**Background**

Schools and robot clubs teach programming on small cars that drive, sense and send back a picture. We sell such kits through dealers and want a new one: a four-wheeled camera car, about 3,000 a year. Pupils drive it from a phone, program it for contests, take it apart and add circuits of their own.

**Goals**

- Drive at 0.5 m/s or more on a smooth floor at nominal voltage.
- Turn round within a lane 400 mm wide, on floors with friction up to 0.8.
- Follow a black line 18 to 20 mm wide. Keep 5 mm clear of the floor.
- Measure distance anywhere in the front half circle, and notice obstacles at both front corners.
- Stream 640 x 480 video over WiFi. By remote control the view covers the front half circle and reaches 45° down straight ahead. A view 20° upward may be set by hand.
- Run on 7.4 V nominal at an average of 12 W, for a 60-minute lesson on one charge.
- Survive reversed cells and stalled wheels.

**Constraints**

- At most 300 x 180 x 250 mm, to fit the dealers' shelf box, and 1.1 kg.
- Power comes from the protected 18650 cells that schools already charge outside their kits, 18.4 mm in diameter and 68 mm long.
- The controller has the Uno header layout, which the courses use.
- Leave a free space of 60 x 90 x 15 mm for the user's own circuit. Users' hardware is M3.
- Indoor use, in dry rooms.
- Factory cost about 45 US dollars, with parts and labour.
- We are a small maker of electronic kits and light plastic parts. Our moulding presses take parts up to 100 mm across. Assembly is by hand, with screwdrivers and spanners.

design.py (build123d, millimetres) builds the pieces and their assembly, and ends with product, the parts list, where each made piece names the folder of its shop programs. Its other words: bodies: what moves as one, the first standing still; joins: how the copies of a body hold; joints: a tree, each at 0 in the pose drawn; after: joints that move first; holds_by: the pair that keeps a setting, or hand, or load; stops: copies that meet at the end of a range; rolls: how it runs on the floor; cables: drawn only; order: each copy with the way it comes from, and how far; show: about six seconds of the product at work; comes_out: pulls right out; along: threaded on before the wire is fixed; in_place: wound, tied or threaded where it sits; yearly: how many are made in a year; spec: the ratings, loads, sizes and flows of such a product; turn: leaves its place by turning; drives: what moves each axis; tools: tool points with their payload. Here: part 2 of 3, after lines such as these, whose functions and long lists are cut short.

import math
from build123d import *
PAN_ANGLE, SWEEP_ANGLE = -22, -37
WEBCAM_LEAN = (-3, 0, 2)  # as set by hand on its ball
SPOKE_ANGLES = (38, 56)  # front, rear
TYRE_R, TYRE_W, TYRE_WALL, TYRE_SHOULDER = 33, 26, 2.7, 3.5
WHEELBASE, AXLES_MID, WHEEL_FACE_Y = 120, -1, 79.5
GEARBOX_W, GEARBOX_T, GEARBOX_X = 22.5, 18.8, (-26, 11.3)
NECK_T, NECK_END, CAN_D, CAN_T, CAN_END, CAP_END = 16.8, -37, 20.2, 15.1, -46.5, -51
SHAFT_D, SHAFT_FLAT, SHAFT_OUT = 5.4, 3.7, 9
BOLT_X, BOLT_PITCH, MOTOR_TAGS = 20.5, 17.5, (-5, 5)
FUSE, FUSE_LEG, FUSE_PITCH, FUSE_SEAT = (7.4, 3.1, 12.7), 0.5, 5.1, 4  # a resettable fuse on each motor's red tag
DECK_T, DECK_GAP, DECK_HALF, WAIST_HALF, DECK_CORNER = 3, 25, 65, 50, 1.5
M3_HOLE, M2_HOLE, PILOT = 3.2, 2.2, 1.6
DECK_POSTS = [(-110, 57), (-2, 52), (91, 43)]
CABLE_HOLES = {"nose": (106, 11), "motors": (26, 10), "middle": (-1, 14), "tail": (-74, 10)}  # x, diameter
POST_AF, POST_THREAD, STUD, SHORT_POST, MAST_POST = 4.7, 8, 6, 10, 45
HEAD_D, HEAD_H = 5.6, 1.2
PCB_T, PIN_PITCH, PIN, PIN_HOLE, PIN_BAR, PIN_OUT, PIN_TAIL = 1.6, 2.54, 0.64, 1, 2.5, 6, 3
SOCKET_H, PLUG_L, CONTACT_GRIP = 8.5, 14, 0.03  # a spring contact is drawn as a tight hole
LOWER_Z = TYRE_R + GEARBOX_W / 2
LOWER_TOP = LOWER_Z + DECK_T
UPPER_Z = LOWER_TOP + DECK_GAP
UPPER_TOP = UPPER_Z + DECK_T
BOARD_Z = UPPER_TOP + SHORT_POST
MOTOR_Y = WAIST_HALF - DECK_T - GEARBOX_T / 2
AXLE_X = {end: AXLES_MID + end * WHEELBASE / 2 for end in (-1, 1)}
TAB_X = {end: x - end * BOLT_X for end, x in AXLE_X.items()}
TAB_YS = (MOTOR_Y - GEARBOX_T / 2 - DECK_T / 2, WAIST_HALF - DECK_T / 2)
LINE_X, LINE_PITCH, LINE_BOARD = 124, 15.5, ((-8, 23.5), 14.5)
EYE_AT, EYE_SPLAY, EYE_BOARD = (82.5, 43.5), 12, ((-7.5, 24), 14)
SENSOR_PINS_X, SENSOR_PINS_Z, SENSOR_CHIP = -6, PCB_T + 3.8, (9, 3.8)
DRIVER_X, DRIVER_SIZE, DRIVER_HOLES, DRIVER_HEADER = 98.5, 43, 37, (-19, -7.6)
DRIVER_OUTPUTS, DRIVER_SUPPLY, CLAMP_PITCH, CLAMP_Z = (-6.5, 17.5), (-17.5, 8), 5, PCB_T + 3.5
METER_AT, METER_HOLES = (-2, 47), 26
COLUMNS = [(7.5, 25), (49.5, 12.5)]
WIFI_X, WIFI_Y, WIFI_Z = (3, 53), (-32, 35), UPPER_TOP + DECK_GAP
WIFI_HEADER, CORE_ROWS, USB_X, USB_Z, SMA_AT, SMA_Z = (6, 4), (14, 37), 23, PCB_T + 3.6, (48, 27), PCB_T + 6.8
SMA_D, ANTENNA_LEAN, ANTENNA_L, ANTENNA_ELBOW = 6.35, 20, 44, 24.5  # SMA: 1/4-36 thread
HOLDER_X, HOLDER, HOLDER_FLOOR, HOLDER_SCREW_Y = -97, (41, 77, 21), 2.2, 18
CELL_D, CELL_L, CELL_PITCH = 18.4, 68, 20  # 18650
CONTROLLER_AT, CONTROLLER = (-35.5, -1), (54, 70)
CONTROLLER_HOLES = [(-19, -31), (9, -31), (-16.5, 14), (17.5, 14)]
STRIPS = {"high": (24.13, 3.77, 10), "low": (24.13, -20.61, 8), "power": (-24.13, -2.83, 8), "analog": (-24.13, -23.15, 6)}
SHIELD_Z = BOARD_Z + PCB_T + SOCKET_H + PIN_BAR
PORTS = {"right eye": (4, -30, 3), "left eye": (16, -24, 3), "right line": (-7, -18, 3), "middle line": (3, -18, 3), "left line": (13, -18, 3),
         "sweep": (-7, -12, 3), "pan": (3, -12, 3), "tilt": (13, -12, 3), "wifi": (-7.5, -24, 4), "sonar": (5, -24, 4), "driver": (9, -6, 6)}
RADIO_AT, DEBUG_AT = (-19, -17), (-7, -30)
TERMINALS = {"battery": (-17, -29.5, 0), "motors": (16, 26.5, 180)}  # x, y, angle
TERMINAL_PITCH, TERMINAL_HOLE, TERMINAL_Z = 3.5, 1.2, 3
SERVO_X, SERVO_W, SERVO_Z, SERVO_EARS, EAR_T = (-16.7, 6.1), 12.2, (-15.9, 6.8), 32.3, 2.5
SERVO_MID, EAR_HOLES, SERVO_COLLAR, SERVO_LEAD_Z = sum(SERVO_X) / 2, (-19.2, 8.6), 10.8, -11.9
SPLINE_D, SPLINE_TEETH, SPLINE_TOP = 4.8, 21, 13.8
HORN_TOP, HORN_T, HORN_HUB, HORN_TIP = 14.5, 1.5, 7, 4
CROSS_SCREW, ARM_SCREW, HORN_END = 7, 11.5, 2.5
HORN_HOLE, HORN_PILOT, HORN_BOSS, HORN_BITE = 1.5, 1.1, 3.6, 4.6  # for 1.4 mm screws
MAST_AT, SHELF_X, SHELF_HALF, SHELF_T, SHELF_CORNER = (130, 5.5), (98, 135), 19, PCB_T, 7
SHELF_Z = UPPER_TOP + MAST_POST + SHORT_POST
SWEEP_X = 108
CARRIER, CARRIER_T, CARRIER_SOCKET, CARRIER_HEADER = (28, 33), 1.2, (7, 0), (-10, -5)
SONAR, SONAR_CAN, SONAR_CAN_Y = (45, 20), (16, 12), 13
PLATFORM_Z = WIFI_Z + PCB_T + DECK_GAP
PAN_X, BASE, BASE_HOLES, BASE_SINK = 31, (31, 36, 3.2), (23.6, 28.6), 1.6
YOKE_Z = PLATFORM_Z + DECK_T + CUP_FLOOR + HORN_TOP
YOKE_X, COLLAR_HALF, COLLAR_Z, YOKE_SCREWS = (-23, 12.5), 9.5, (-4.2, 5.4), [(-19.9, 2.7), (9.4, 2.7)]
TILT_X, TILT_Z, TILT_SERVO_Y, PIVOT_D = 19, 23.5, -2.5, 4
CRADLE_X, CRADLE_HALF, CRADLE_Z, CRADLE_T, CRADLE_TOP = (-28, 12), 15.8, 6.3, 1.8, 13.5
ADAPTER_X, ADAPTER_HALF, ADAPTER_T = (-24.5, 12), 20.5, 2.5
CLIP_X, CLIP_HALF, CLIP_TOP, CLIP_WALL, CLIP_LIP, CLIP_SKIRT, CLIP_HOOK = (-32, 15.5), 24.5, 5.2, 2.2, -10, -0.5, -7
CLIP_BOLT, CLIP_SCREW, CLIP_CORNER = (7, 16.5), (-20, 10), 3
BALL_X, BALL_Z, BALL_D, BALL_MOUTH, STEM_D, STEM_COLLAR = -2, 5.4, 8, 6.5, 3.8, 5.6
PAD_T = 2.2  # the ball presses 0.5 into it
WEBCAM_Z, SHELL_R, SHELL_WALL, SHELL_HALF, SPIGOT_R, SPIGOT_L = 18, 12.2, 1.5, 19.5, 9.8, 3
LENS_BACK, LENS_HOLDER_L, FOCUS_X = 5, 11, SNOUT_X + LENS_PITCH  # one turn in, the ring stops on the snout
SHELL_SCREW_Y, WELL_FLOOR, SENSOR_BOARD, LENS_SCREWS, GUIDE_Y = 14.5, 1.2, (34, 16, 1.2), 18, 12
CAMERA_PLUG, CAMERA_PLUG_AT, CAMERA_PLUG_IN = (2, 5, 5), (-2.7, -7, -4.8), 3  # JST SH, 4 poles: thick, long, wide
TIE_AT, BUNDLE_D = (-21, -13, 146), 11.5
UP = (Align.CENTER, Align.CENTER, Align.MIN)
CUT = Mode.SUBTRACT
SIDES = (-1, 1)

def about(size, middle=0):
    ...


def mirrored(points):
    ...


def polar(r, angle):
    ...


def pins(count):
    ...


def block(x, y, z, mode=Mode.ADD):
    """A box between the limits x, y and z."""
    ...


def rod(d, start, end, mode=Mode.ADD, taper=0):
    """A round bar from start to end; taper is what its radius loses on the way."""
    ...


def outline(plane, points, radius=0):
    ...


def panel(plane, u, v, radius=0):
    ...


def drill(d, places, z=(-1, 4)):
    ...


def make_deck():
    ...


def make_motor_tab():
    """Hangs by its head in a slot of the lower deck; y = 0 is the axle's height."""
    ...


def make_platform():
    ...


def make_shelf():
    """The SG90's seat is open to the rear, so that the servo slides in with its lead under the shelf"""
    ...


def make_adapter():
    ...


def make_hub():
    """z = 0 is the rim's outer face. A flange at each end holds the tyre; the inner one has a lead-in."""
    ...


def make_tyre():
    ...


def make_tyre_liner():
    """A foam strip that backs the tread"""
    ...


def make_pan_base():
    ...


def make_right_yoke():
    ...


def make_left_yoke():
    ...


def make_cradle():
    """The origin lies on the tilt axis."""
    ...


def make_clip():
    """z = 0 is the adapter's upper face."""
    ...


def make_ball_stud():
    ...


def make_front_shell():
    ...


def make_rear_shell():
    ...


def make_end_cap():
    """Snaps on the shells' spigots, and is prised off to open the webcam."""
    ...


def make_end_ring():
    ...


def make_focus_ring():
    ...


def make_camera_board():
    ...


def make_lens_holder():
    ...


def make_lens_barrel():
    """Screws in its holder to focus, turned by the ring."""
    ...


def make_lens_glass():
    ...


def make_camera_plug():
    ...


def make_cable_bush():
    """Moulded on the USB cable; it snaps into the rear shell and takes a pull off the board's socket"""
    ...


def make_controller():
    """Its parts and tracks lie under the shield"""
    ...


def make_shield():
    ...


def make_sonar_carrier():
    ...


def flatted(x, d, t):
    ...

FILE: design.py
def make_gearbox():
    with BuildPart() as box:
        block(GEARBOX_X, about(GEARBOX_W), about(GEARBOX_T))
        fillet(box.edges().filter_by(Axis.Z).group_by(Axis.X)[-1], 5)
        extrude(flatted(NECK_END, GEARBOX_W - 0.2, NECK_T), GEARBOX_X[0] - NECK_END)
        extrude(flatted(NECK_END, CAN_D, CAN_T), GEARBOX_X[0] - NECK_END, mode=CUT)
        block(about(2, NECK_END + 5), about(4), (NECK_T / 2, GEARBOX_T / 2))  # hooks for the strap
        block(about(2, NECK_END + 5), about(4), (-GEARBOX_T / 2, -NECK_T / 2))
        block((GEARBOX_X[1], 17), about(5.4), about(3))  # front lug
        rod(4, (-11, 0, 0), (-11, 0, -GEARBOX_T / 2 - 2))  # locating peg
        drill(3, [(14.3, 0), (-BOLT_X, -BOLT_PITCH / 2), (-BOLT_X, BOLT_PITCH / 2)], about(GEARBOX_T))
        drill(SHAFT_D + 0.1, [(0, 0)], about(GEARBOX_T))
        rod(12, (0, 0, -3.1), (0, 0, 3.1), CUT)  # room of the output gear
    return box.part


def make_motor_can():
    with BuildPart() as can:
        extrude(flatted(CAN_END, CAN_D, CAN_T), GEARBOX_X[0] - CAN_END)
    return can.part


def make_motor_cap():
    with BuildPart() as cap:
        extrude(flatted(CAP_END, CAN_D, CAN_T), CAN_END - CAP_END)
        rod(9, (CAP_END, 0, 0), (CAP_END - 1.5, 0, 0))
        for y in MOTOR_TAGS:
            block(about(2, CAP_END + 2), about(0.4, y), (-CAN_T / 2 - 1.5, -CAN_T / 2))
    return cap.part


def make_motor_strap():
    with BuildPart() as strap:
        block((CAP_END - 2.3, NECK_END + 8), about(7), about(NECK_T + 1.6))
        block((CAP_END - 1.5, 0), about(7), about(NECK_T), CUT)
        block(about(2, NECK_END + 5), about(4), about(GEARBOX_T), CUT)
    return strap.part


def make_motor_shaft():
    with BuildPart() as shaft:
        Cylinder(SHAFT_D / 2, GEARBOX_T + 2 * SHAFT_OUT)
        with Locations([(x, 0, z) for x in about(SHAFT_FLAT + 2) for z in about(GEARBOX_T + 2 + SHAFT_OUT)]):
            Box(2, SHAFT_D, SHAFT_OUT, mode=CUT)
        Cylinder(5.8, 6)  # output gear
    return shaft.part


def make_motor_fuse():
    """Its longer leg lies on the motor's tag, from z = 0; the lead is soldered to the shorter one."""
    width, thick, height = FUSE
    with BuildPart() as fuse:
        block(about(width, FUSE_PITCH / 2), about(thick), (FUSE_SEAT, FUSE_SEAT + height))
        fillet(fuse.edges().filter_by(Axis.Y), 3.5)
        for x, start in ((0, 0), (FUSE_PITCH, 1.5)):
            block(about(FUSE_LEG, x), about(FUSE_LEG), (start, FUSE_SEAT + 2))
        block(about(2), about(FUSE_LEG), (0, 1.2))  # solder, as wide as the tag
    return fuse.part


# ---------------------------------------------------------------- bought: servo and horns

def spline(z, play=0):
    return outline(Plane.XY.offset(z), [polar(SPLINE_D / 2 + play - 0.25 * (k % 2), 180 * k / SPLINE_TEETH) for k in range(2 * SPLINE_TEETH)])


def make_servo_case():
    with BuildPart() as case:
        extrude(panel(Plane.XY.offset(SERVO_Z[0]), SERVO_X, about(SERVO_W), 0.6), SERVO_Z[1] - SERVO_Z[0])
        for z in (SERVO_Z[0] + 4.5, EAR_T + 0.6):  # seams of floor, middle and lid
            block(about(SERVO_EARS, SERVO_MID), about(SERVO_W), (z, z + 0.25), CUT)
            block(about(SERVO_X[1] - SERVO_X[0] - 0.5, SERVO_MID), about(SERVO_W - 0.5), (z, z + 0.25))
        extrude(panel(Plane.XY, about(SERVO_EARS, SERVO_MID), about(SERVO_W), 1), EAR_T)
        drill(2.1, [(x, 0) for x in EAR_HOLES])
        for x, end in zip(EAR_HOLES, about(SERVO_EARS, SERVO_MID)):  # each hole is slit to the ear's end
            block((x, end), about(1), (0, EAR_T), CUT)
        for x, y in mirrored([(x, SERVO_W / 2 - 1.5) for x in about(SERVO_X[1] - SERVO_X[0] - 3, SERVO_MID)]):  # the case's screws
            rod(2.2, (x, y, SERVO_Z[0]), (x, y, SERVO_Z[0] + 1), CUT)
            rod(1.8, (x, y, SERVO_Z[0] + 1), (x, y, SERVO_Z[0] + 0.3), taper=0.3)
        rod(11.6, (0, 0, SERVO_Z[1]), (0, 0, SERVO_COLLAR))
        rod(5.6, (-6.4, 0, SERVO_Z[1]), (-6.4, 0, SERVO_COLLAR))
        drill(SPLINE_D + 0.1, [(0, 0)], (EAR_T, SERVO_COLLAR))
        drill(9.4, [(0, 0)], (SERVO_Z[1] - 0.1, SERVO_COLLAR - 1.4))  # room of the output gear
        block(about(3, SERVO_X[1]), about(4), about(1.6, SERVO_LEAD_Z), CUT)  # the lead's exit
    return case.part


def make_servo_output():
    with BuildPart() as output:
        rod(SPLINE_D, (0, 0, EAR_T + 0.1), (0, 0, SERVO_COLLAR + 0.1))
        rod(9, (0, 0, SERVO_Z[1]), (0, 0, SERVO_COLLAR - 1.5))  # output gear
        extrude(spline(SERVO_COLLAR), SPLINE_TOP - SERVO_COLLAR, dir=(0, 0, 1))
        drill(2, [(0, 0)], (SPLINE_TOP - 5.5, SPLINE_TOP))
    return output.part


def horn_outline(plane, angles, screw, margin=0):
    hub, tip, reach = HORN_HUB / 2 + margin, HORN_TIP / 2 + margin, screw + HORN_END - HORN_TIP / 2
    with BuildSketch() as arm:
        with BuildLine():
            Polyline((reach, tip), (0, hub - 0.2), (0, 0.2 - hub), (reach, -tip))
            ThreePointArc((reach, -tip), (reach + tip, 0), (reach, tip))
        make_face()
    with BuildSketch() as shape:
        Circle(hub)
        for angle in angles:
            add(arm.sketch.rotate(Axis.Z, angle))
    return plane * shape.sketch


def horn(angles, screw):
    with BuildPart() as part:
        extrude(horn_outline(Plane.XY.offset(HORN_TOP - HORN_T), angles, screw), HORN_T)
        rod(HORN_HUB - 0.6, (0, 0, SERVO_COLLAR + 0.2), (0, 0, HORN_TOP))
        extrude(spline(SERVO_COLLAR, 0.02), SPLINE_TOP - SERVO_COLLAR, dir=(0, 0, 1), mode=CUT)
        rod(SPLINE_D + 0.4, (0, 0, SERVO_COLLAR + 0.2), (0, 0, SERVO_COLLAR + 0.7), CUT, 0.5)  # lead-in
        drill(M2_HOLE, [(0, 0)], (SERVO_COLLAR, HORN_TOP))
        drill(HORN_HOLE, [polar(screw, a) for a in angles], (SERVO_COLLAR, HORN_TOP))
        drill(1, [polar(r, a) for a in angles for r in (5, 7, 9) if r < screw - 2], (SERVO_COLLAR, HORN_TOP))
    return part.part


def make_cross_horn():
    return horn([0, 90, 180, 270], CROSS_SCREW)


def make_single_horn():
    return horn([180], ARM_SCREW)


def make_double_horn():
    return horn([90, 270], ARM_SCREW)


# ---------------------------------------------------------------- bought: sensor modules (the post's hole is the origin)

def sensor_board(size):
    with BuildPart() as board:
        extrude(panel(Plane.XY, size[0], about(size[1]), 0.5), PCB_T)
        drill(M3_HOLE, [(0, 0)])
    return board.part


def trimmer(x, y):
    with BuildPart() as part:
        extrude(panel(Plane.XY.offset(PCB_T), about(6.8, x), about(7, y), 0.4), 4.8)
        drill(3.4, [(x, y)], (PCB_T + 4.4, PCB_T + 5))
        block(about(0.7, x), about(2.6, y), (PCB_T + 3.6, PCB_T + 5), CUT)
        block(about(2.6, x), about(0.7, y), (PCB_T + 3.6, PCB_T + 5), CUT)
        for edge in about(7, y):  # a groove down each side
            block(about(1.2, x), about(0.6, edge), (PCB_T, PCB_T + 5), CUT)
    return part.part


def sensor_chips():
    """Header bar, comparator and a row of resistors."""
    block(about(PIN_BAR, SENSOR_PINS_X), about(3 * PIN_PITCH), (PCB_T, PCB_T + PIN_BAR))
    block(about(5, SENSOR_CHIP[0]), about(4, SENSOR_CHIP[1]), (PCB_T, PCB_T + 1.5))
    for y in pins(5):
        block((14, 16), about(1.2, y), (PCB_T, PCB_T + 0.6))


def sensor_pins():
    """The header's pins, the comparator's legs and the resistors' end caps."""
    with Locations([(SENSOR_CHIP[0] + x / 2, SENSOR_CHIP[1] + y, PCB_T) for x in pins(4) for y in about(4.8)]):
        Box(0.45, 0.8, 1, align=UP)
    with Locations([(x, y, PCB_T) for x in about(2.5, 15) for y in pins(5)]):
        Box(0.5, 1.2, 0.6, align=UP)
    for y in pins(3):
        block(about(PIN, SENSOR_PINS_X), about(PIN, y), (PCB_T + PIN_BAR, SENSOR_PINS_Z))
        block((SENSOR_PINS_X - PIN_OUT - 2, SENSOR_PINS_X + PIN / 2), about(PIN, y), about(PIN, SENSOR_PINS_Z))


def make_line_board():
    return sensor_board(LINE_BOARD)


def make_line_trimmer():
    return trimmer(9, -3.4)


def make_line_optics():
    with BuildPart() as parts:
        sensor_chips()
        extrude(panel(Plane.XY.offset(-8.3), about(5.8, 20), about(10.2), 1.2), 4)  # TCRT5000
        block(about(5, 20), about(0.8), (-10.6, -8.3))
        for y in about(4.6):
            rod(3, (20, y, -8.3), (20, y, -10.2), taper=0.4)
        for x in about(5, 20):
            block(about(0.8, x), about(1.6), (-4.3, -1.5))
    return parts.part


def make_line_pins():
    with BuildPart() as parts:
        sensor_pins()
        for x in about(PIN_PITCH, 20):
            for y in about(5.5):
                block(about(0.5, x), about(0.5, y), (-4.3, 0))
                rod(1.6, (x, y, PCB_T), (x, y, PCB_T + 1), taper=0.5)
    return parts.part


def make_eye_board():
    return sensor_board(EYE_BOARD)


def make_eye_trimmer():
    return trimmer(9, -3.2)


def lamp(y):
    """A 5 mm diode that lies ahead of the board's edge."""
    x, z = EYE_BOARD[0][1] + 0.5, PCB_T + 2.2
    rod(5.8, (x, y, z), (x + 1, y, z))
    rod(5, (x, y, z), (x + 6, y, z))
    with Locations((x + 6, y, z)):
        Sphere(2.5)


def make_eye_receiver():
    with BuildPart() as parts:
        sensor_chips()
        lamp(-3.6)
    return parts.part


def make_eye_emitter():
    with BuildPart() as parts:
        lamp(3.6)
    return parts.part


def make_eye_pins():
    with BuildPart() as parts:
        sensor_pins()
        for y in (*about(PIN_PITCH, -3.6), *about(PIN_PITCH, 3.6)):
            block(about(0.5, 20), about(0.5, y), (PCB_T, PCB_T + 2.45))
            block((20, EYE_BOARD[0][1] + 0.5), about(0.5, y), about(0.5, PCB_T + 2.2))
    return parts.part


# ---------------------------------------------------------------- bought: HC-SR04 (z = 0 is the top of its socket)

SONAR_BACK, SONAR_LOW = 2.6, -2


def make_sonar_board():
    with BuildPart() as board:
        block((SONAR_BACK, SONAR_BACK + PCB_T), about(SONAR[0]), (SONAR_LOW, SONAR_LOW + SONAR[1]))
        for y in about(SONAR[0] - 3.6):
            for z in about(SONAR[1] - 3.6, SONAR_LOW + SONAR[1] / 2):
                rod(2, (0, y, z), (5, y, z), CUT)
    return board.part


def make_sonar_cans():
    face, z = SONAR_BACK + PCB_T, SONAR_LOW + SONAR[1] / 2
    d, length = SONAR_CAN
    with BuildPart() as cans:
        for y in about(2 * SONAR_CAN_Y):
            rod(d, (face, y, z), (face + length, y, z))
        fillet(cans.edges().group_by(Axis.X)[-1], 0.6)
        for y in about(2 * SONAR_CAN_Y):
            rod(d - 3, (face + length - 2, y, z), (face + length, y, z), CUT)
        extrude(panel(Plane.YZ.offset(face), about(10.5), about(4, z + 7.4), 1.9), 3.4)  # crystal
        extrude(panel(Plane.YZ.offset(face), about(11.4), about(4.8, z + 7.4), 2.3), 0.6)
        for y in pins(4):
            rod(1.5, (face, y, 0.6), (face + 1, y, 0.6), taper=0.5)
    return cans.part


def make_sonar_mesh():
    face, z = SONAR_BACK + PCB_T + SONAR_CAN[1] - 2, SONAR_LOW + SONAR[1] / 2
    with BuildPart() as mesh:
        for y in about(2 * SONAR_CAN_Y):
            rod(SONAR_CAN[0] - 3, (face, y, z), (face + 1, y, z))
            rod(7, (face + 1, y, z), (face + 0.3, y, z), CUT, 3)  # the cone behind the gauze
            with Locations(Plane((face + 1, y, z), (0, 1, 0), (1, 0, 0)).location):
                for count, size in (((9, 1), (0.3, 14)), ((1, 9), (14, 0.3))):
                    with GridLocations(1.4, 1.4, *count):
                        Box(*size, 0.4, mode=CUT)
    return mesh.part


def make_sonar_header():
    with BuildPart() as header:
        block((-PIN_BAR / 2, SONAR_BACK), about(4 * PIN_PITCH), (0, PIN_BAR))
        for y in pins(4):
            block(about(PIN), about(PIN, y), (-PIN_OUT, 0))
        for y in (-15, 0, 15):  # amplifier, timer and driver
            block((SONAR_BACK - 1.5, SONAR_BACK), about(4, y), (5, 14))
    return header.part


# ---------------------------------------------------------------- bought: L298N driver

DRIVER_DIODES = mirrored([(1.5 + 3.5 * k, 17.5) for k in range(4)])


def make_driver_board():
    with BuildPart() as board:
        extrude(panel(Plane.XY, about(DRIVER_SIZE), about(DRIVER_SIZE), 1), PCB_T)
        with GridLocations(DRIVER_HOLES, DRIVER_HOLES, 2, 2):
            Hole(M3_HOLE / 2)
    return board.part


def make_driver_sink():
    with BuildPart() as sink:
        block((4.5, 20.5), about(23), (PCB_T, PCB_T + 24.5))
        with GridLocations(0, 4.4, 1, 5):
            block((8, 21), about(3.4), (PCB_T, PCB_T + 25), CUT)
    return sink.part


def make_driver_chips():
    x, y = DRIVER_HEADER
    with BuildPart() as chips:
        block((0, 4.5), about(20), (PCB_T + 4, PCB_T + 15))  # L298N
        block((3, 4.5), about(20), (PCB_T + 15, PCB_T + 21))
        block((1, 2), about(18), (PCB_T, PCB_T + 4))
        block((-10, -4), (-3, 3), (PCB_T, PCB_T + 2.3))  # 5 V regulator
        with Locations(DRIVER_DIODES):  # freewheel diodes
            block(about(2.6), about(4.4), (PCB_T, PCB_T + 2.1))
        with Locations(Location((x, y, PCB_T), (0, 0, 90))):
            add(header(6, 0))
    return chips.part


def driver_clamps():
    """Each terminal block's place, with its mouths to -y, and its number of poles."""
    x, y = DRIVER_OUTPUTS
    return [(Location((x, -y, 0)), 2), (Location((x, y, 0), (0, 0, 180)), 2), (Location((*DRIVER_SUPPLY, 0), (0, 0, -90)), 3)]


def make_driver_terminals():
    with BuildPart() as terminals:
        for place, poles in driver_clamps():
            with BuildPart(mode=Mode.PRIVATE) as one:
                extrude(outline(Plane.YZ, [(-3.7, PCB_T), (3.7, PCB_T), (3.7, 8), (2.6, 11.6), (-2.6, 11.6), (-3.7, 8)]), poles * CLAMP_PITCH / 2, both=True)
                for k in range(poles):
                    x = (k - (poles - 1) / 2) * CLAMP_PITCH
                    block(about(3.2, x), (-4, 1), about(3.2, CLAMP_Z), CUT)
                    drill(3.4, [(x, 0)], (9.6, 12))
            with Locations(place):
                add(one.part)
    return terminals.part


def make_driver_metal():
    """The terminals' screws and cages, and the diodes' tabs."""
    with BuildPart() as metal:
        for place, poles in driver_clamps():
            with Locations(place), GridLocations(CLAMP_PITCH, 0, poles, 1):
                rod(3.2, (0, 0, 9.6), (0, 0, 11))
                block(about(0.6), about(3.4), (10.4, 11), CUT)
                block(about(3.2), (-3.2, 1), (CLAMP_Z + 1.5, CLAMP_Z + 1.6))
        with Locations(DRIVER_DIODES):
            for y in about(4.9):
                block(about(1.4), about(0.5, y), (PCB_T, PCB_T + 1.4))
    return metal.part


def make_driver_capacitors():
    with BuildPart() as cans:
        for x, y in ((-4, -8), (-9, 8.5)):
            rod(8, (x, y, PCB_T), (x, y, PCB_T + 11))
        fillet(cans.edges().group_by(Axis.Z)[-1], 0.6)
    return cans.part


# ---------------------------------------------------------------- bought: WiFi board, aerial, USB plug, Bluetooth, voltmeter

def make_wifi_board():
    with BuildPart() as board:
        extrude(panel(Plane.XY, WIFI_X, WIFI_Y, 1.5), PCB_T)
        drill(M3_HOLE, mirrored(COLUMNS))
    return board.part


def make_wifi_sockets():
    front, right, left = WIFI_X[1], WIFI_Y[0] + 0.5, WIFI_Y[1]
    with BuildPart() as sockets:
        block((front - 21.3, front), (right, right + 15.8), (PCB_T, PCB_T + 13.5))  # RJ45
        block((front - 14, front), about(11.8, right + 7.9), (PCB_T + 4.5, PCB_T + 12), CUT)
        block((front - 14, front), about(6, right + 7.9), (PCB_T + 1.8, PCB_T + 4.5), CUT)
        top = PCB_T + 13.5
        seam = [(front - 21.3, top - 1.5), (front - 19, top - 3.5), (front - 19, PCB_T + 1), (front - 18.6, PCB_T + 1), (front - 18.6, top - 3.3), (front - 21.3, top - 1)]
        extrude(outline(Plane.XZ.offset(-right), seam), 0.3, both=True, mode=CUT)  # the screen's folded flaps
        block((front - 17, front - 6), about(0.6, right), (top - 2.2, top - 1.8), CUT)
        for y in about(11, right + 7.9):  # lamps
            block((front - 0.5, front), about(3, y), (PCB_T + 1.2, PCB_T + 3.2), CUT)
        with Locations([(x, y, PCB_T + 7.2) for x in CORE_ROWS for y in range(-12, 18, 2)]):  # the core module's pins
            Cone(0.6, 0.25, 1.2, align=UP)
        block(about(13.2, USB_X), (left - 14, left), (PCB_T, USB_Z + 2.9))  # USB-A
        block(about(12 - CONTACT_GRIP, USB_X), (left - 9, left), about(4.5 - CONTACT_GRIP, USB_Z), CUT)
        for x in pins(4):  # spare serial pins
            block(about(PIN, 17 + x), about(PIN, right + 2), (PCB_T + PIN_BAR, PCB_T + PIN_BAR + PIN_OUT))
    return sockets.part


def make_wifi_core():
    with BuildPart() as core:
        for x in CORE_ROWS:
            block(about(2, x), (-13, 18), (PCB_T, PCB_T + 6))
        block((12.5, 38.5), (-14, 19), (PCB_T + 6, PCB_T + 7.2))
        block((19, 31), (-9, 3), (PCB_T + 7.2, PCB_T + 8.4))  # processor
        block((18, 32), (7, 15), (PCB_T + 7.2, PCB_T + 8.2))  # memory
        block(about(4 * PIN_PITCH, 17), about(PIN_BAR, WIFI_Y[0] + 2.5), (PCB_T, PCB_T + PIN_BAR))
        with Locations(Location((*WIFI_HEADER, PCB_T), (0, 0, 90))):
            add(header(4, 0))
    return core.part


def make_wifi_coax():
    x, y = SMA_AT
    with BuildPart() as coax:
        block(about(6.6, x), about(6.6, y), about(6.6, SMA_Z))
        block(about(6.6, x), about(6.6, y), (PCB_T, PCB_T + 1.5))
        rod(4.5, (x, y, PCB_T), (x, y, SMA_Z))
        rod(SMA_D, (x, y, SMA_Z), (x, y + 14, SMA_Z))
    return coax.part


def make_aerial_elbow():
    """The origin is the SMA socket's corner; the rod points along z."""
    with BuildPart() as elbow:
        with BuildSketch(Plane.XZ.offset(-17)):
            RegularPolygon(4, 6, major_radius=False)
        extrude(amount=7.5)
        rod(SMA_D, (0, 9, 0), (0, 14, 0), CUT)
        rod(5.5, (0, 17, 0), (0, ANTENNA_ELBOW, 0))
        block(about(8), about(8.5, ANTENNA_ELBOW), about(8))
    return elbow.part


def make_aerial_rod():
    with BuildPart() as part:
        rod(8.6, (0, ANTENNA_ELBOW, 4), (0, ANTENNA_ELBOW, ANTENNA_L), taper=0.4)
        fillet(part.edges().sort_by(Axis.Z)[-1], 3)
        with Locations([(0, ANTENNA_ELBOW, ANTENNA_L - z) for z in (5, 7)]):
            Torus(4, 0.3, mode=CUT)
    return part.part


def make_usb_shell():
    with BuildPart() as shell:
        block(about(12), (-9, 2), about(4.5))  # USB-A
        block(about(11.4), (-9, 0), (0, 1.95), CUT)
    return shell.part


def make_usb_grip():
    with BuildPart() as grip:
        extrude(panel(Plane.XZ.offset(-2), about(16), about(8), 2), -21)
        chamfer(grip.edges().group_by(Axis.Y)[-1], 1.5)
        for x in about(2 * 27):  # finger hollows
            rod(40, (x, 14, -4), (x, 14, 4), CUT)
        rod(7, (0, 23, 0), (0, 31, 0), taper=1)
        for y in (25, 27, 29):
            for z in about(5.4):
                block(about(8), about(0.8, y), about(2, z), CUT)
    return grip.part


def make_radio_board():
    """HC-06; z = 0 is the top of its socket."""
    with BuildPart() as board:
        block((-3.8, -2.6), about(16), (0, 38.5))
    return board.part


def make_radio_module():
    with BuildPart() as module:
        block((-2.6, -1.8), about(13), (11, 38))
        with Locations([(0, y, 13 + 1.5 * k) for y in about(13) for k in range(13)]):  # half holes, by which it is soldered
            rod(0.9, (-2.6, 0, 0), (-1.8, 0, 0), CUT)
    return module.part


def make_radio_chips():
    with BuildPart() as chips:
        block((-2.6, PIN_BAR / 2), about(4 * PIN_PITCH), (0, PIN_BAR))
        for y in pins(4):
            block(about(PIN), about(PIN, y), (-PIN_OUT, 0))
        block((-1.8, -0.9), about(6), (23, 29))
        block((-1.8, -0.9), about(8), (13, 20))
    return chips.part


def make_meter_board():
    with BuildPart() as board:
        extrude(panel(Plane.XY, about(METER_HOLES - 6), about(14)), PCB_T)
        extrude(panel(Plane.XY, about(METER_HOLES + 6), about(6), 2.9), PCB_T)
        drill(M3_HOLE, [(x, 0) for x in about(METER_HOLES)])
    return board.part


def make_meter_display():
    with BuildPart() as display:
        block(about(METER_HOLES - 6), about(14), (PCB_T, PCB_T + 7))
        block(about(METER_HOLES - 7), about(13), (PCB_T + 6.8, PCB_T + 7), CUT)
    return display.part


# ---------------------------------------------------------------- bought: cells and holder (the cells lie along y)

CELL_Z = HOLDER_FLOOR + CELL_D / 2
HOLDER_END = HOLDER[1] / 2 - 1.5
CELL_TIP = HOLDER_END - 1.4


def make_holder_tray():
    width, length, height = HOLDER
    with BuildPart() as tray:
        block(about(width), about(length), (0, height))
        fillet(tray.edges().filter_by(Axis.Y).group_by(Axis.Z)[-1], 4)
        block(about(width - 2.2), about(2 * HOLDER_END), (HOLDER_FLOOR, height), CUT)
        block(about(1.2), about(2 * HOLDER_SCREW_Y - 9), (0, 8))
        extrude(panel(Plane.YZ, about(2 * HOLDER_END), (height - 4.5, height + 9), 2), width, both=True, mode=CUT)
        for y in about(2 * HOLDER_END - 8):  # a notch at each end lets the side walls spring
            extrude(panel(Plane.YZ, about(7, y), (height - 8, height), 2.5), width, both=True, mode=CUT)
        block(about(11, -CELL_PITCH / 2), about(0.6, length / 2), about(11, CELL_Z), CUT)
        for side in SIDES:
            barb = [(side * x, z) for x, z in ((width / 2 - 1, height - 7.5), (width / 2 - 1.8, height - 5.7), (width / 2 - 1, height - 4.5))]
            extrude(outline(Plane.XZ, barb), 12, both=True)  # holds the cell down
            with Locations((0, side * HOLDER_SCREW_Y, HOLDER_FLOOR)):
                CounterSinkHole(M3_HOLE / 2, 3.36, counter_sink_angle=90)
            for x in about(CELL_PITCH):
                rod(7, (x, side * length / 2, CELL_Z), (x, side * (length / 2 - 0.6), CELL_Z), CUT)
                rod(3, (x, side * length / 2, CELL_Z), (x, side * HOLDER_END, CELL_Z), CUT)
        for x in about(4):  # the leads' exits
            rod(2, (x, -length / 2, 4), (x, -HOLDER_END, 4), CUT)
    return tray.part


def make_holder_contacts():
    with BuildPart() as contacts:
        for way in SIDES:
            x = -way * CELL_PITCH / 2
            for side in SIDES:  # plates and their eyelets
                block(about(11, x), (side * HOLDER_END, side * (HOLDER_END - 0.4)), about(11, CELL_Z))
                rod(3, (x, side * HOLDER_END, CELL_Z), (x, side * (HOLDER_END + 0.9), CELL_Z))
                with Locations([(x + u, side * (HOLDER_END + 0.9), CELL_Z + v) for u, v in (polar(1.8, 60 * k) for k in range(6))]):  # clenched in six petals
                    rod(1.7, (0, 0, 0), (0, side * 0.5, 0), taper=0.2)
                rod(2, (x, side * HOLDER_END, CELL_Z), (x, side * (HOLDER_END + 1.4), CELL_Z), CUT)
            rod(6, (x, way * HOLDER_END, CELL_Z), (x, way * CELL_TIP, CELL_Z))
            heel = CELL_TIP - CELL_L + 0.3  # the conical spring as it is squeezed
            rod(10, (x, -way * (HOLDER_END - 0.4), CELL_Z), (x, way * heel, CELL_Z), taper=2)
            rod(8.8, (x, -way * (HOLDER_END - 0.4), CELL_Z), (x, way * heel, CELL_Z), CUT, 2)
    return contacts.part


def make_cell():
    with BuildPart() as cell:
        Cylinder(CELL_D / 2, CELL_L - 1.2, align=UP)
        fillet(cell.edges().filter_by(GeomType.CIRCLE), 0.5)
        Cylinder(3.3, CELL_L, align=UP)
    return cell.part


# ---------------------------------------------------------------- bought: connectors (2.54 mm pitch, the row along x)

def header(count, tail=PIN_TAIL):
    with BuildPart() as part:
        block(about(count * PIN_PITCH), about(PIN_BAR), (0, PIN_BAR))
        with GridLocations(PIN_PITCH, 0, count, 1):
            block(about(PIN), about(PIN), (-tail, PIN_BAR + PIN_OUT))
    return part.part


def socket(count):
    with BuildPart() as part:
        block(about(count * PIN_PITCH), about(PIN_BAR), (0, SOCKET_H))
        with GridLocations(PIN_PITCH, 0, count, 1):
            block(about(PIN), about(PIN), (-PIN_TAIL, 0))
            block(about(PIN - CONTACT_GRIP), about(PIN - CONTACT_GRIP), (SOCKET_H - PIN_OUT - 0.5, SOCKET_H), CUT)
    return part.part


def plug(count):
    with BuildPart() as part:
        block(about(count * PIN_PITCH), about(PIN_BAR), (0, PLUG_L))
        with GridLocations(PIN_PITCH, 0, count, 1):
            block(about(PIN - CONTACT_GRIP), about(PIN - CONTACT_GRIP), (0, PIN_OUT + 0.5), CUT)
            block(about(1.7), about(1.7), (PLUG_L - 2, PLUG_L), CUT)
            block(about(1.4), (-PIN_BAR / 2, 0.3 - PIN_BAR / 2), (3, 6), CUT)  # the contact's latch
    return part.part


def make_terminal():
    with BuildPart() as terminal:
        extrude(outline(Plane.YZ, [(-3.3, 0), (3.3, 0), (3.3, 5.5), (2.2, 8.5), (-2.2, 8.5), (-3.3, 5.5)]), TERMINAL_PITCH + 0.2, both=True)
        for x in about(TERMINAL_PITCH):
            rod(0.9, (x, 0, -PIN_TAIL), (x, 0, 0))
            block(about(2.4, x), (-3.3, 1), about(2.4, TERMINAL_Z), CUT)
            drill(2.6, [(x, 0)], (7, 8.5))
    return terminal.part


def make_cable_tie():
    width, head = 2.5, 4.7
    with BuildPart() as tie:
        rod(BUNDLE_D + 0.8 * width, (-width / 2, 0, 0), (width / 2, 0, 0))
        block(about(head), (1 - BUNDLE_D / 2 - head, 1 - BUNDLE_D / 2), (-0.5, head - 0.5))
        rod(BUNDLE_D, (-3, 0, 0), (3, 0, 0), CUT)
    return tie.part


def make_ball_pad():
    with BuildPart() as pad:
        rod(BALL_D, (0, 0, 0), (0, 0, -PAD_T), taper=0.65)
    return pad.part


# ---------------------------------------------------------------- bought: posts, screws, nuts

def hexagon(across, height):
    with BuildPart() as part:
        Cylinder(0.59 * across, height, align=UP)
        chamfer(part.edges().filter_by(GeomType.CIRCLE), 0.08 * across)
        with BuildSketch():
            RegularPolygon(across / 2, 6, major_radius=False)
        extrude(amount=height, mode=Mode.INTERSECT)
    return part.part


def post(length, stud=False):
    with BuildPart() as part:
        add(hexagon(POST_AF, length))
        drill(3, [(0, 0)], (length - POST_THREAD, length))
        if stud:
            rod(3, (0, 0, 0), (0, 0, -STUD))
        else:
            drill(3, [(0, 0)], (0, POST_THREAD))
    return part.part


def nut(d, across, height):
    with BuildPart() as part:
        add(hexagon(across, height))
        Hole(d / 2)
    return part.part


def make_lock_nut():
    with BuildPart() as part:
        add(nut(3, 5.5, 2.4))
        rod(5.2, (0, 0, 2.4), (0, 0, 4), taper=0.4)
        Hole(1.5)
    return part.part


def screw(d, length, head, height, point=0):
    """A cross-recessed screw; point is the length of a tapping screw's cone."""
    with BuildPart() as part:
        Cylinder(head / 2, height, align=UP)
        fillet(part.edges().sort_by(Axis.Z)[-1], 0.55 * height)
        rod(d, (0, 0, 0), (0, 0, point - length))
        if point:
            rod(d, (0, 0, point - length), (0, 0, -length), taper=d / 2 - 0.2)
        with Locations((0, 0, 0.3 * height)), PolarLocations(0, 2, angular_range=180):
            Box(0.55 * head, 0.13 * head, height, align=UP, mode=CUT)
    return part.part


def make_holder_screw():
    with BuildPart() as part:
        rod(6.72, (0, 0, 0), (0, 0, -1.86), taper=1.86)
        rod(3, (0, 0, 0), (0, 0, -10))
        with BuildSketch():
            RegularPolygon(1, 6, major_radius=False)
        extrude(amount=-1.1, mode=CUT)
    return part.part

# ---------------------------------------------------------------- places

def at(x, y, z, axis=(0, 0, 1), along=None):
    """A place whose z points along axis."""
    return Plane((x, y, z), along or ((0, 1, 0) if axis[0] else (1, 0, 0)), axis).location


def turned(angle):
    return Location((0, 0, 0), (0, 0, angle))


DOWN, LEFT, RIGHT, AHEAD, BACK = (0, 0, -1), (0, 1, 0), (0, -1, 0), (1, 0, 0), (-1, 0, 0)
WHEELS = {"front right": (1, -1), "front left": (1, 1), "rear right": (-1, -1), "rear left": (-1, 1)}
MOTORS = [at(AXLE_X[end], side * MOTOR_Y, TYRE_R, (0, side, 0), (end, 0, 0)) for end, side in WHEELS.values()]
FUSES = [motor * at(CAP_END + 2, -side * (MOTOR_TAGS[1] + 0.2 + FUSE_LEG / 2), -CAN_T / 2 - 0.3, DOWN, (end, 0, 0))
         for motor, (end, side) in zip(MOTORS, WHEELS.values())]
AXLES = [at(AXLE_X[end], side * WHEEL_FACE_Y, TYRE_R, (0, side, 0)) * turned(-side * SPOKE_ANGLES[end < 0]) for end, side in WHEELS.values()]
BOLTS = [(TAB_X[end], side, z) for end, side in WHEELS.values() for z in about(BOLT_PITCH, TYRE_R)]
LINE_POSTS = [(LINE_X, k * LINE_PITCH) for k in (-1, 0, 1)]
LINES = [at(x, y, LOWER_Z - DECK_GAP - PCB_T) for x, y in LINE_POSTS]
EYES = [at(EYE_AT[0], side * EYE_AT[1], BOARD_Z) * turned(side * EYE_SPLAY) for side in SIDES]
DRIVER, METER, WIFI = at(DRIVER_X, 0, BOARD_Z), at(*METER_AT, BOARD_Z), at(0, 0, WIFI_Z)
CONTROL, SHIELD, BATTERY = at(*CONTROLLER_AT, BOARD_Z), at(*CONTROLLER_AT, SHIELD_Z), at(HOLDER_X, 0, UPPER_TOP)
RADIO = SHIELD * at(*RADIO_AT, PCB_T + SOCKET_H)
AERIAL = WIFI * Location((*SMA_AT, SMA_Z), (0, -ANTENNA_LEAN, 0))
USB = WIFI * at(USB_X, WIFI_Y[1], USB_Z)
BOARD_POSTS = [*mirrored([(x, DRIVER_HOLES / 2) for x in about(DRIVER_HOLES, DRIVER_X)]), *mirrored([EYE_AT]),
               *[(CONTROLLER_AT[0] + x, CONTROLLER_AT[1] + y) for x, y in CONTROLLER_HOLES], *[(x, METER_AT[1]) for x in about(METER_HOLES, METER_AT[0])]]
HOLDER_SCREWS = mirrored([(HOLDER_X, HOLDER_SCREW_Y)])
BASE_SCREWS = mirrored([(x, BASE_HOLES[1] / 2) for x in about(BASE_HOLES[0], PAN_X)])

SWEEP_SERVO = at(SWEEP_X, SERVO_MID, SHELF_Z + SHELF_T) * turned(-90)
SWEEP = at(SWEEP_X, SERVO_MID, SHELF_Z + SHELF_T) * turned(SWEEP_ANGLE)
CARRIER_PLACE = SWEEP * at(0, 0, HORN_TOP)
SONAR_PLACE = CARRIER_PLACE * at(*CARRIER_SOCKET, CARRIER_T + SOCKET_H)
PAN = at(PAN_X, 0, YOKE_Z) * turned(PAN_ANGLE)
PAN_SERVO = PAN * at(0, 0, 0, DOWN)
TILT = PAN * at(TILT_X, 0, TILT_Z)
TILT_SERVO = TILT * at(0, TILT_SERVO_Y, 0, RIGHT)
CLIP = TILT * at(0, 0, CRADLE_TOP + ADAPTER_T)
BALL = CLIP * Location((BALL_X, 0, BALL_Z), WEBCAM_LEAN)
WEBCAM = BALL * at(0, 0, WEBCAM_Z)

# Headers: the place of each one's bar on its board
PORT_PLACES = {name: SHIELD * at(x, y, PCB_T) for name, (x, y, _) in PORTS.items()}
CARRIER_PORT = CARRIER_PLACE * at(*CARRIER_HEADER, CARRIER_T) * turned(90)
DEBUG_PORT = SHIELD * at(*DEBUG_AT, PCB_T)
HEADERS = {count: [PORT_PLACES[name] for name, port in PORTS.items() if port[2] == count]
           + [SHIELD * at(x, y, 0, DOWN, LEFT) for x, y, n in STRIPS.values() if n == count] for count in (3, 4, 6, 8, 10)}
SOCKETS = {count: [CONTROL * at(x, y, PCB_T) * turned(90) for x, y, n in STRIPS.values() if n == count] for count in (6, 8, 10)}
SHIELD_TERMINALS = {name: SHIELD * at(x, y, PCB_T) * turned(angle) for name, (x, y, angle) in TERMINALS.items()}

# Plugs: the place of each one's mouth
SHIELD_PLUGS = {name: place * at(0, 0, PIN_BAR) for name, place in PORT_PLACES.items()}
SENSOR_PLUG = at(SENSOR_PINS_X - 2, 0, SENSOR_PINS_Z, BACK)
FAR_PLUGS = {"right eye": EYES[0] * SENSOR_PLUG, "left eye": EYES[1] * SENSOR_PLUG,
             "right line": LINES[0] * SENSOR_PLUG, "middle line": LINES[1] * SENSOR_PLUG, "left line": LINES[2] * SENSOR_PLUG,
             "wifi": WIFI * at(*WIFI_HEADER, PCB_T + PIN_BAR) * turned(90), "sonar": CARRIER_PORT * at(0, 0, PIN_BAR),
             "driver": DRIVER * at(*DRIVER_HEADER, PCB_T + PIN_BAR) * turned(90)}
PLUGS = {count: [place for ends in (SHIELD_PLUGS, FAR_PLUGS) for name, place in ends.items() if PORTS[name][2] == count] for count in (3, 4, 6)}

# Screws of one kind, by what they fasten
DECK_SCREWS = {"line posts": [at(x, y, LOWER_TOP) for x, y in LINE_POSTS],
               "lower deck": [at(x, y, LOWER_Z, DOWN) for x, y in mirrored(DECK_POSTS)],
               "upper posts": [at(x, y, UPPER_Z, DOWN) for x, y in BOARD_POSTS + mirrored([*COLUMNS, MAST_AT])],
               "upper deck": [at(x, y, UPPER_TOP) for x, y in mirrored(DECK_POSTS)],
               "platform": [at(x, y, PLATFORM_Z + DECK_T) for x, y in mirrored(COLUMNS)]}
BOARD_SCREWS = {"line sensors": [place * at(0, 0, 0, DOWN) for place in LINES],
                "boards": [at(x, y, BOARD_Z + PCB_T) for x, y in BOARD_POSTS],
                "shelf": [at(x, y, SHELF_Z + SHELF_T) for x, y in mirrored([MAST_AT])]}
HORN_SCREWS = {"pan": [PAN_SERVO * at(*polar(CROSS_SCREW, 90 * k), HORN_TOP - HORN_T, DOWN) for k in range(4)],
               "tilt": [TILT_SERVO * at(-ARM_SCREW, 0, HORN_TOP)]}
SERVO_SCREWS = {"tilt": [TILT_SERVO * at(x, 0, EAR_T) for x in EAR_HOLES],
                "webcam": [WEBCAM * at(-SENSOR_BOARD[2] - WELL_FLOOR, y, 0, BACK) for y in about(2 * SHELL_SCREW_Y)]}


def every(places):
    return [place for some in places.values() for place in some]


if __name__ == "__main__":
    deck, tab, hub, tyre, liner = make_deck(), make_motor_tab(), make_hub(), make_tyre(), make_tyre_liner()
    gearbox, can, cap, strap, shaft = make_gearbox(), make_motor_can(), make_motor_cap(), make_motor_strap(), make_motor_shaft()
    case, output, end_cap, end_ring = make_servo_case(), make_servo_output(), make_end_cap(), make_end_ring()
    line_board, line_trimmer, line_optics, line_pins = make_line_board(), make_line_trimmer(), make_line_optics(), make_line_pins()
    eye_board, eye_trimmer, eye_receiver, eye_emitter, eye_pins = make_eye_board(), make_eye_trimmer(), make_eye_receiver(), make_eye_emitter(), make_eye_pins()
    cell, terminal, holder_screw, lock_nut = make_cell(), make_terminal(), make_holder_screw(), make_lock_nut()
    motor_fuse = make_motor_fuse()
    headers, sockets, plugs = {n: header(n) for n in HEADERS}, {n: socket(n) for n in (4, *SOCKETS)}, {n: plug(n) for n in PLUGS}
    long_post, short_post, mast_post = post(DECK_GAP), post(SHORT_POST), post(MAST_POST)
    column, mast_top, m3_nut, m2_nut = post(DECK_GAP, True), post(SHORT_POST, True), nut(3, 5.5, 2.4), nut(2, 4, 1.6)
    deck_screw, board_screw, clip_bolt = (screw(3, length, HEAD_D, HEAD_H) for length in (8, 6, 12))
    motor_bolt = screw(3, 30, 5.6, 2.4)
    base_screw, shelf_screw, spline_screw = (screw(2, length, 4, 1.6) for length in (12, 8, 5))
    servo_screw, yoke_screw = (screw(2, length, 3.8, 1.66, 1.6) for length in (8, 13))
    horn_screw, clip_screw = screw(1.4, 6, 2.7, 1.16, 1.12), screw(2.9, 16, HEAD_D, HEAD_H, 2.3)
    carrier_screw, carrier_nut = screw(1.4, 4, 2.5, 0.6), nut(1.4, 3, 1.2)
    assembly = Compound(children=[
        *[at(0, 0, z) * deck for z in (LOWER_Z, UPPER_Z)],  # Deck
        *[at(TAB_X[end], side * y + DECK_T / 2, TYRE_R, RIGHT) * tab for end, side in WHEELS.values() for y in TAB_YS],  # Motor tab
        *[place * gearbox for place in MOTORS],  # Gearbox
        *[place * can for place in MOTORS],  # Motor can
        *[place * cap for place in MOTORS],  # Motor cap
        *[place * strap for place in MOTORS],  # Motor strap
        *[place * at(0, 0, MOTOR_Y - WHEEL_FACE_Y) * shaft for place in AXLES],  # Motor shaft
        *[place * motor_fuse for place in FUSES],  # Motor fuse
        *[at(x, side * WAIST_HALF, z, (0, side, 0)) * motor_bolt for x, side, z in BOLTS],  # Motor bolt
        *[at(x, side * (TAB_YS[0] - DECK_T / 2), z, (0, -side, 0)) * lock_nut for x, side, z in BOLTS],  # Lock nut
        *[place * hub for place in AXLES],  # Hub
        *[place * at(0, 0, -TYRE_W / 2) * tyre for place in AXLES],  # Tyre
        *[place * at(0, 0, -TYRE_W / 2) * liner for place in AXLES],  # Tyre liner
        *[at(x, y, LOWER_Z - DECK_GAP) * long_post for x, y in LINE_POSTS],  # Long post
        *[at(x, y, LOWER_TOP) * long_post for x, y in mirrored(DECK_POSTS)],  # Long post
        *[at(x, y, UPPER_TOP) * long_post for x, y in mirrored(COLUMNS)],  # Long post
        *[at(x, y, UPPER_TOP) * short_post for x, y in BOARD_POSTS],  # Short post
        *[at(x, y, UPPER_TOP) * mast_post for x, y in mirrored([MAST_AT])],  # Mast post
        *[at(x, y, UPPER_TOP + MAST_POST) * mast_top for x, y in mirrored([MAST_AT])],  # Mast top
        *[at(x, y, WIFI_Z + PCB_T) * column for x, y in mirrored(COLUMNS)],  # Column
        *[place * deck_screw for place in every(DECK_SCREWS)],  # Deck screw
        *[place * board_screw for place in every(BOARD_SCREWS)],  # Board screw
        *[place * line_board for place in LINES],  # Line board
        *[place * line_trimmer for place in LINES],  # Line trimmer
        *[place * line_optics for place in LINES],  # Line optics
        *[place * line_pins for place in LINES],  # Line pins
        *[place * eye_board for place in EYES],  # Eye board
        *[place * eye_trimmer for place in EYES],  # Eye trimmer
        *[place * eye_receiver for place in EYES],  # Eye receiver
        *[place * eye_emitter for place in EYES],  # Eye emitter
        *[place * eye_pins for place in EYES],  # Eye pins
        DRIVER * make_driver_board(),  # Driver board-1
        DRIVER * make_driver_sink(),  # Driver sink-1
        DRIVER * make_driver_chips(),  # Driver chips-1
        DRIVER * make_driver_terminals(),  # Driver terminals-1
        DRIVER * make_driver_metal(),  # Driver metal-1
        DRIVER * make_driver_capacitors(),  # Driver capacitors-1
        METER * make_meter_board(),  # Meter board-1
        METER * make_meter_display(),  # Meter display-1
        WIFI * make_wifi_board(),  # Wifi board-1
        WIFI * make_wifi_sockets(),  # Wifi sockets-1
        WIFI * make_wifi_core(),  # Wifi core-1
        WIFI * make_wifi_coax(),  # Wifi coax-1
        AERIAL * make_aerial_elbow(),  # Aerial elbow-1
        AERIAL * make_aerial_rod(),  # Aerial rod-1
        USB * make_usb_shell(),  # Usb shell-1
        USB * make_usb_grip(),  # Usb grip-1
        CONTROL * make_controller(),  # Controller-1
        SHIELD * make_shield(),  # Shield-1
        *[place * headers[3] for place in HEADERS[3]],  # Header 3
        *[place * headers[4] for place in HEADERS[4] + [CARRIER_PORT, DEBUG_PORT]],  # Header 4
        *[place * headers[6] for place in HEADERS[6]],  # Header 6
        *[place * headers[8] for place in HEADERS[8]],  # Header 8
        *[place * headers[10] for place in HEADERS[10]],  # Header 10
        *[place * at(0, 0, -SOCKET_H) * turned(90) * sockets[4] for place in (RADIO, SONAR_PLACE)],  # Socket 4
        *[place * sockets[6] for place in SOCKETS[6]],  # Socket 6
        *[place * sockets[8] for place in SOCKETS[8]],  # Socket 8
        *[place * sockets[10] for place in SOCKETS[10]],  # Socket 10
        *[place * terminal for place in SHIELD_TERMINALS.values()],  # Terminal
        *[place * plugs[3] for place in PLUGS[3]],  # Plug 3
        *[place * plugs[4] for place in PLUGS[4]],  # Plug 4
        *[place * plugs[6] for place in PLUGS[6]],  # Plug 6
        RADIO * make_radio_board(),  # Radio board-1
        RADIO * make_radio_module(),  # Radio module-1
        RADIO * make_radio_chips(),  # Radio chips-1
        at(*TIE_AT) * make_cable_tie(),  # Cable tie-1
        BATTERY * make_holder_tray(),  # Holder tray-1
        BATTERY * make_holder_contacts(),  # Holder contacts-1
        *[BATTERY * at(-way * CELL_PITCH / 2, way * (CELL_TIP - CELL_L), CELL_Z, (0, way, 0)) * cell for way in SIDES],  # Cell
        *[at(x, y, UPPER_TOP + HOLDER_FLOOR) * holder_screw for x, y in HOLDER_SCREWS],  # Holder screw
        *[at(x, y, UPPER_Z, DOWN) * lock_nut for x, y in HOLDER_SCREWS],  # Lock nut
        *[place * case for place in (PAN_SERVO, TILT_SERVO, SWEEP_SERVO)],  # Servo case
        *[place * output for place in (PAN_SERVO, TILT_SERVO, SWEEP)],  # Servo output
        *[place * at(0, 0, HORN_TOP) * spline_screw for place in (PAN_SERVO, TILT_SERVO, SWEEP)],  # Spline screw
        PAN_SERVO * make_cross_horn(),  # Cross horn-1
        TILT_SERVO * make_single_horn(),  # Single horn-1
        SWEEP * make_double_horn(),  # Double horn-1
        *[place * horn_screw for place in every(HORN_SCREWS)],  # Horn screw
        *[place * servo_screw for place in every(SERVO_SCREWS)],  # Servo screw
        at(SWEEP_X, 0, SHELF_Z) * make_shelf(),  # Shelf-1
        CARRIER_PLACE * make_sonar_carrier(),  # Sonar carrier-1
        *[CARRIER_PLACE * at(0, y, CARRIER_T) * carrier_screw for y in about(2 * ARM_SCREW)],  # Carrier screw
        *[CARRIER_PLACE * at(0, y, -HORN_T, DOWN) * carrier_nut for y in about(2 * ARM_SCREW)],  # Carrier nut
        SONAR_PLACE * make_sonar_board(),  # Sonar board-1
        SONAR_PLACE * make_sonar_cans(),  # Sonar cans-1
        SONAR_PLACE * make_sonar_mesh(),  # Sonar mesh-1
        SONAR_PLACE * make_sonar_header(),  # Sonar header-1
        at(PAN_X, 0, PLATFORM_Z) * make_platform(),  # Platform-1
        at(PAN_X, 0, PLATFORM_Z + DECK_T) * make_pan_base(),  # Pan base-1
        *[at(x, y, PLATFORM_Z + DECK_T + BASE[2] - BASE_SINK) * base_screw for x, y in BASE_SCREWS],  # Base screw
        *[at(x, y, PLATFORM_Z, DOWN) * m2_nut for x, y in BASE_SCREWS],  # Nut M2
        *[SWEEP_SERVO * at(x, 0, EAR_T) * shelf_screw for x in EAR_HOLES],  # Shelf screw
        *[SWEEP_SERVO * at(x, 0, -SHELF_T, DOWN) * m2_nut for x in EAR_HOLES],  # Nut M2
        PAN * make_right_yoke(),  # Right yoke-1
        PAN * make_left_yoke(),  # Left yoke-1
        *[PAN * at(x, COLLAR_HALF - 2.5, z, LEFT) * yoke_screw for x, z in YOKE_SCREWS],  # Yoke screw
        TILT * make_cradle(),  # Cradle-1
        TILT * at(0, 0, CRADLE_TOP) * make_adapter(),  # Adapter-1
        CLIP * make_clip(),  # Clip-1
        CLIP * at(BALL_X, 0, 0, DOWN) * make_ball_pad(),  # Ball pad-1
        *[CLIP * at(x, y, CLIP_TOP) * clip_bolt for x, y in mirrored([CLIP_BOLT])],  # Clip bolt
        *[CLIP * at(x, y, -ADAPTER_T, DOWN) * m3_nut for x, y in mirrored([CLIP_BOLT])],  # Nut M3
        *[CLIP * at(x, y, CLIP_TOP) * clip_screw for x, y in mirrored([CLIP_SCREW])],  # Clip screw
        BALL * make_ball_stud(),  # Ball stud-1
        WEBCAM * make_front_shell(),  # Front shell-1
        WEBCAM * make_rear_shell(),  # Rear shell-1
        *[WEBCAM * at(0, side * SHELL_HALF, 0, (0, side, 0)) * end_cap for side in SIDES],  # End cap
        *[WEBCAM * at(0, side * (SHELL_HALF + 1), 0, (0, side, 0)) * end_ring for side in SIDES],  # End ring
        WEBCAM * at(FOCUS_X, 0, 0, AHEAD) * make_focus_ring(),  # Focus ring-1
        WEBCAM * make_camera_board(),  # Camera board-1
        WEBCAM * make_lens_holder(),  # Lens holder-1
        WEBCAM * make_lens_barrel(),  # Lens barrel-1
        WEBCAM * make_lens_glass(),  # Lens glass-1
        WEBCAM * at(*CAMERA_PLUG_AT) * make_camera_plug(),  # Camera plug-1
        WEBCAM * make_cable_bush(),  # Cable bush-1
    ])


# ---------------------------------------------------------------- wiring

WIRE, POWER_WIRE, SUPPLY_WIRE, USB_CORE = 1.15, 1.4, 1.6, 0.5
COLOURS = {"brown": "#5a2d1a", "red": "#d02020", "orange": "#f07818", "yellow": "#f0d830", "green": "#1f9a6a", "blue": "#2040b0",
           "violet": "#6a3d9a", "grey": "#8c8c94", "white": "#ececec", "black": "#18181a"}
SERVO_LEAD = ("brown", "red", "orange")


def way_point(body, place, point, heading=None, across=(0, 1, 0), pitch=WIRE):
    """A point of a lead, given in place; across is the line in which its wires lie side by side."""
    turn = lambda v: (place * Location(v)).position - place.position
    return body, (place * Location(point)).position, heading and turn(heading), turn(across), pitch


def via(x, y, z, across=(0, 1, 0), heading=None):
    return way_point("chassis", Location(), (x, y, z), heading, across)


def in_plug(place, way, body="chassis"):
    """The back of a plug; way is 1 where the lead leaves it and -1 where it arrives."""
    return way_point(body, place, (0, 0, PLUG_L - 1.5), (0, 0, way), (1, 0, 0), PIN_PITCH)


def in_tie(row, y, heading=AHEAD):
    return via(TIE_AT[0], TIE_AT[1] + y, TIE_AT[2] + row * (WIRE + 0.1), heading=heading)


def from_shield(name, row, y):
    """From a plug on the shield up in an arch and forward through the cable tie."""
    start = in_plug(SHIELD_PLUGS[name], 1)
    x0, y0, z0 = start[1]
    lean = (min(x0, TIE_AT[0] - 17) - 3, (2 * y0 + TIE_AT[1] + y) / 3, TIE_AT[2] - 9 + row)
    return [start, way_point("chassis", SHIELD_PLUGS[name], (0, 0, PLUG_L + 3), (0, 0, 1), (1, 0, 0), 2.2), via(*lean, (1, 1, 0), (0, 0.3, 1)), in_tie(row, y)]


def in_servo(body, place):
    return way_point(body, place, (SERVO_X[1] - 0.8, 0, SERVO_LEAD_Z), BACK)


def in_clamp(place, x, z, way):
    """The mouth of a screw terminal that opens to -y."""
    return way_point("chassis", place, (x, -0.5, z), (0, -way, 0))


def lead(colours, points, d=WIRE):
    """One cable for each colour, side by side through the points."""
    wires = [{"d": d, "finish": f"{COLOURS[colour]} plastic", "through": []} for colour in colours]
    last = None
    for k, (body, point, heading, across, pitch) in enumerate(points):
        heading = (heading or (points[k + 1][1] - point).normalized() + (point - points[k - 1][1]).normalized()).normalized()
        if len(wires) > 1:
            across = (across - heading * across.dot(heading)).normalized()
            last = across = -across if last is not None and across.dot(last) < 0 else across
        for n, wire in enumerate(wires):
            spot = point + across * (n - (len(wires) - 1) / 2) * max(pitch, d)
            wire["through"].append([body, [round(v, 2) for v in spot], [round(v, 3) for v in heading]])
    return wires


def sensor_lead(colours, points):
    """A sensor's pins are 5 V, ground, signal and its header's ground, 5 V, signal, so the first two wires cross above the shield's plug"""
    wires = lead(colours, points)
    plus, ground = (wire["through"] for wire in wires[:2])
    plus[:2], ground[:2] = ground[:2], plus[:2]
    _, arch, _ = plus[2]
    arch[1] = round(arch[1] - 2 * WIRE, 2)  # there one passes beside the other
    return wires


def line_lead(name, colours, k):
    """Down through both decks and forward between the motors."""
    x, y = CABLE_HOLES["middle"][0] - 3.5 + 1.4 * k, k * LINE_PITCH
    return sensor_lead(colours, [*from_shield(name, k - 2, 0), via(x, -1, 128 + k, heading=DOWN), via(x, 0, UPPER_Z, heading=DOWN), via(x, 0, LOWER_Z, heading=DOWN),
                                 via(14, 2 * k, 33 + 1.4 * k, heading=AHEAD), via(62, 4.5 * k, 37, heading=AHEAD), via(84, 0.8 * y, 29), in_plug(FAR_PLUGS[name], -1)])
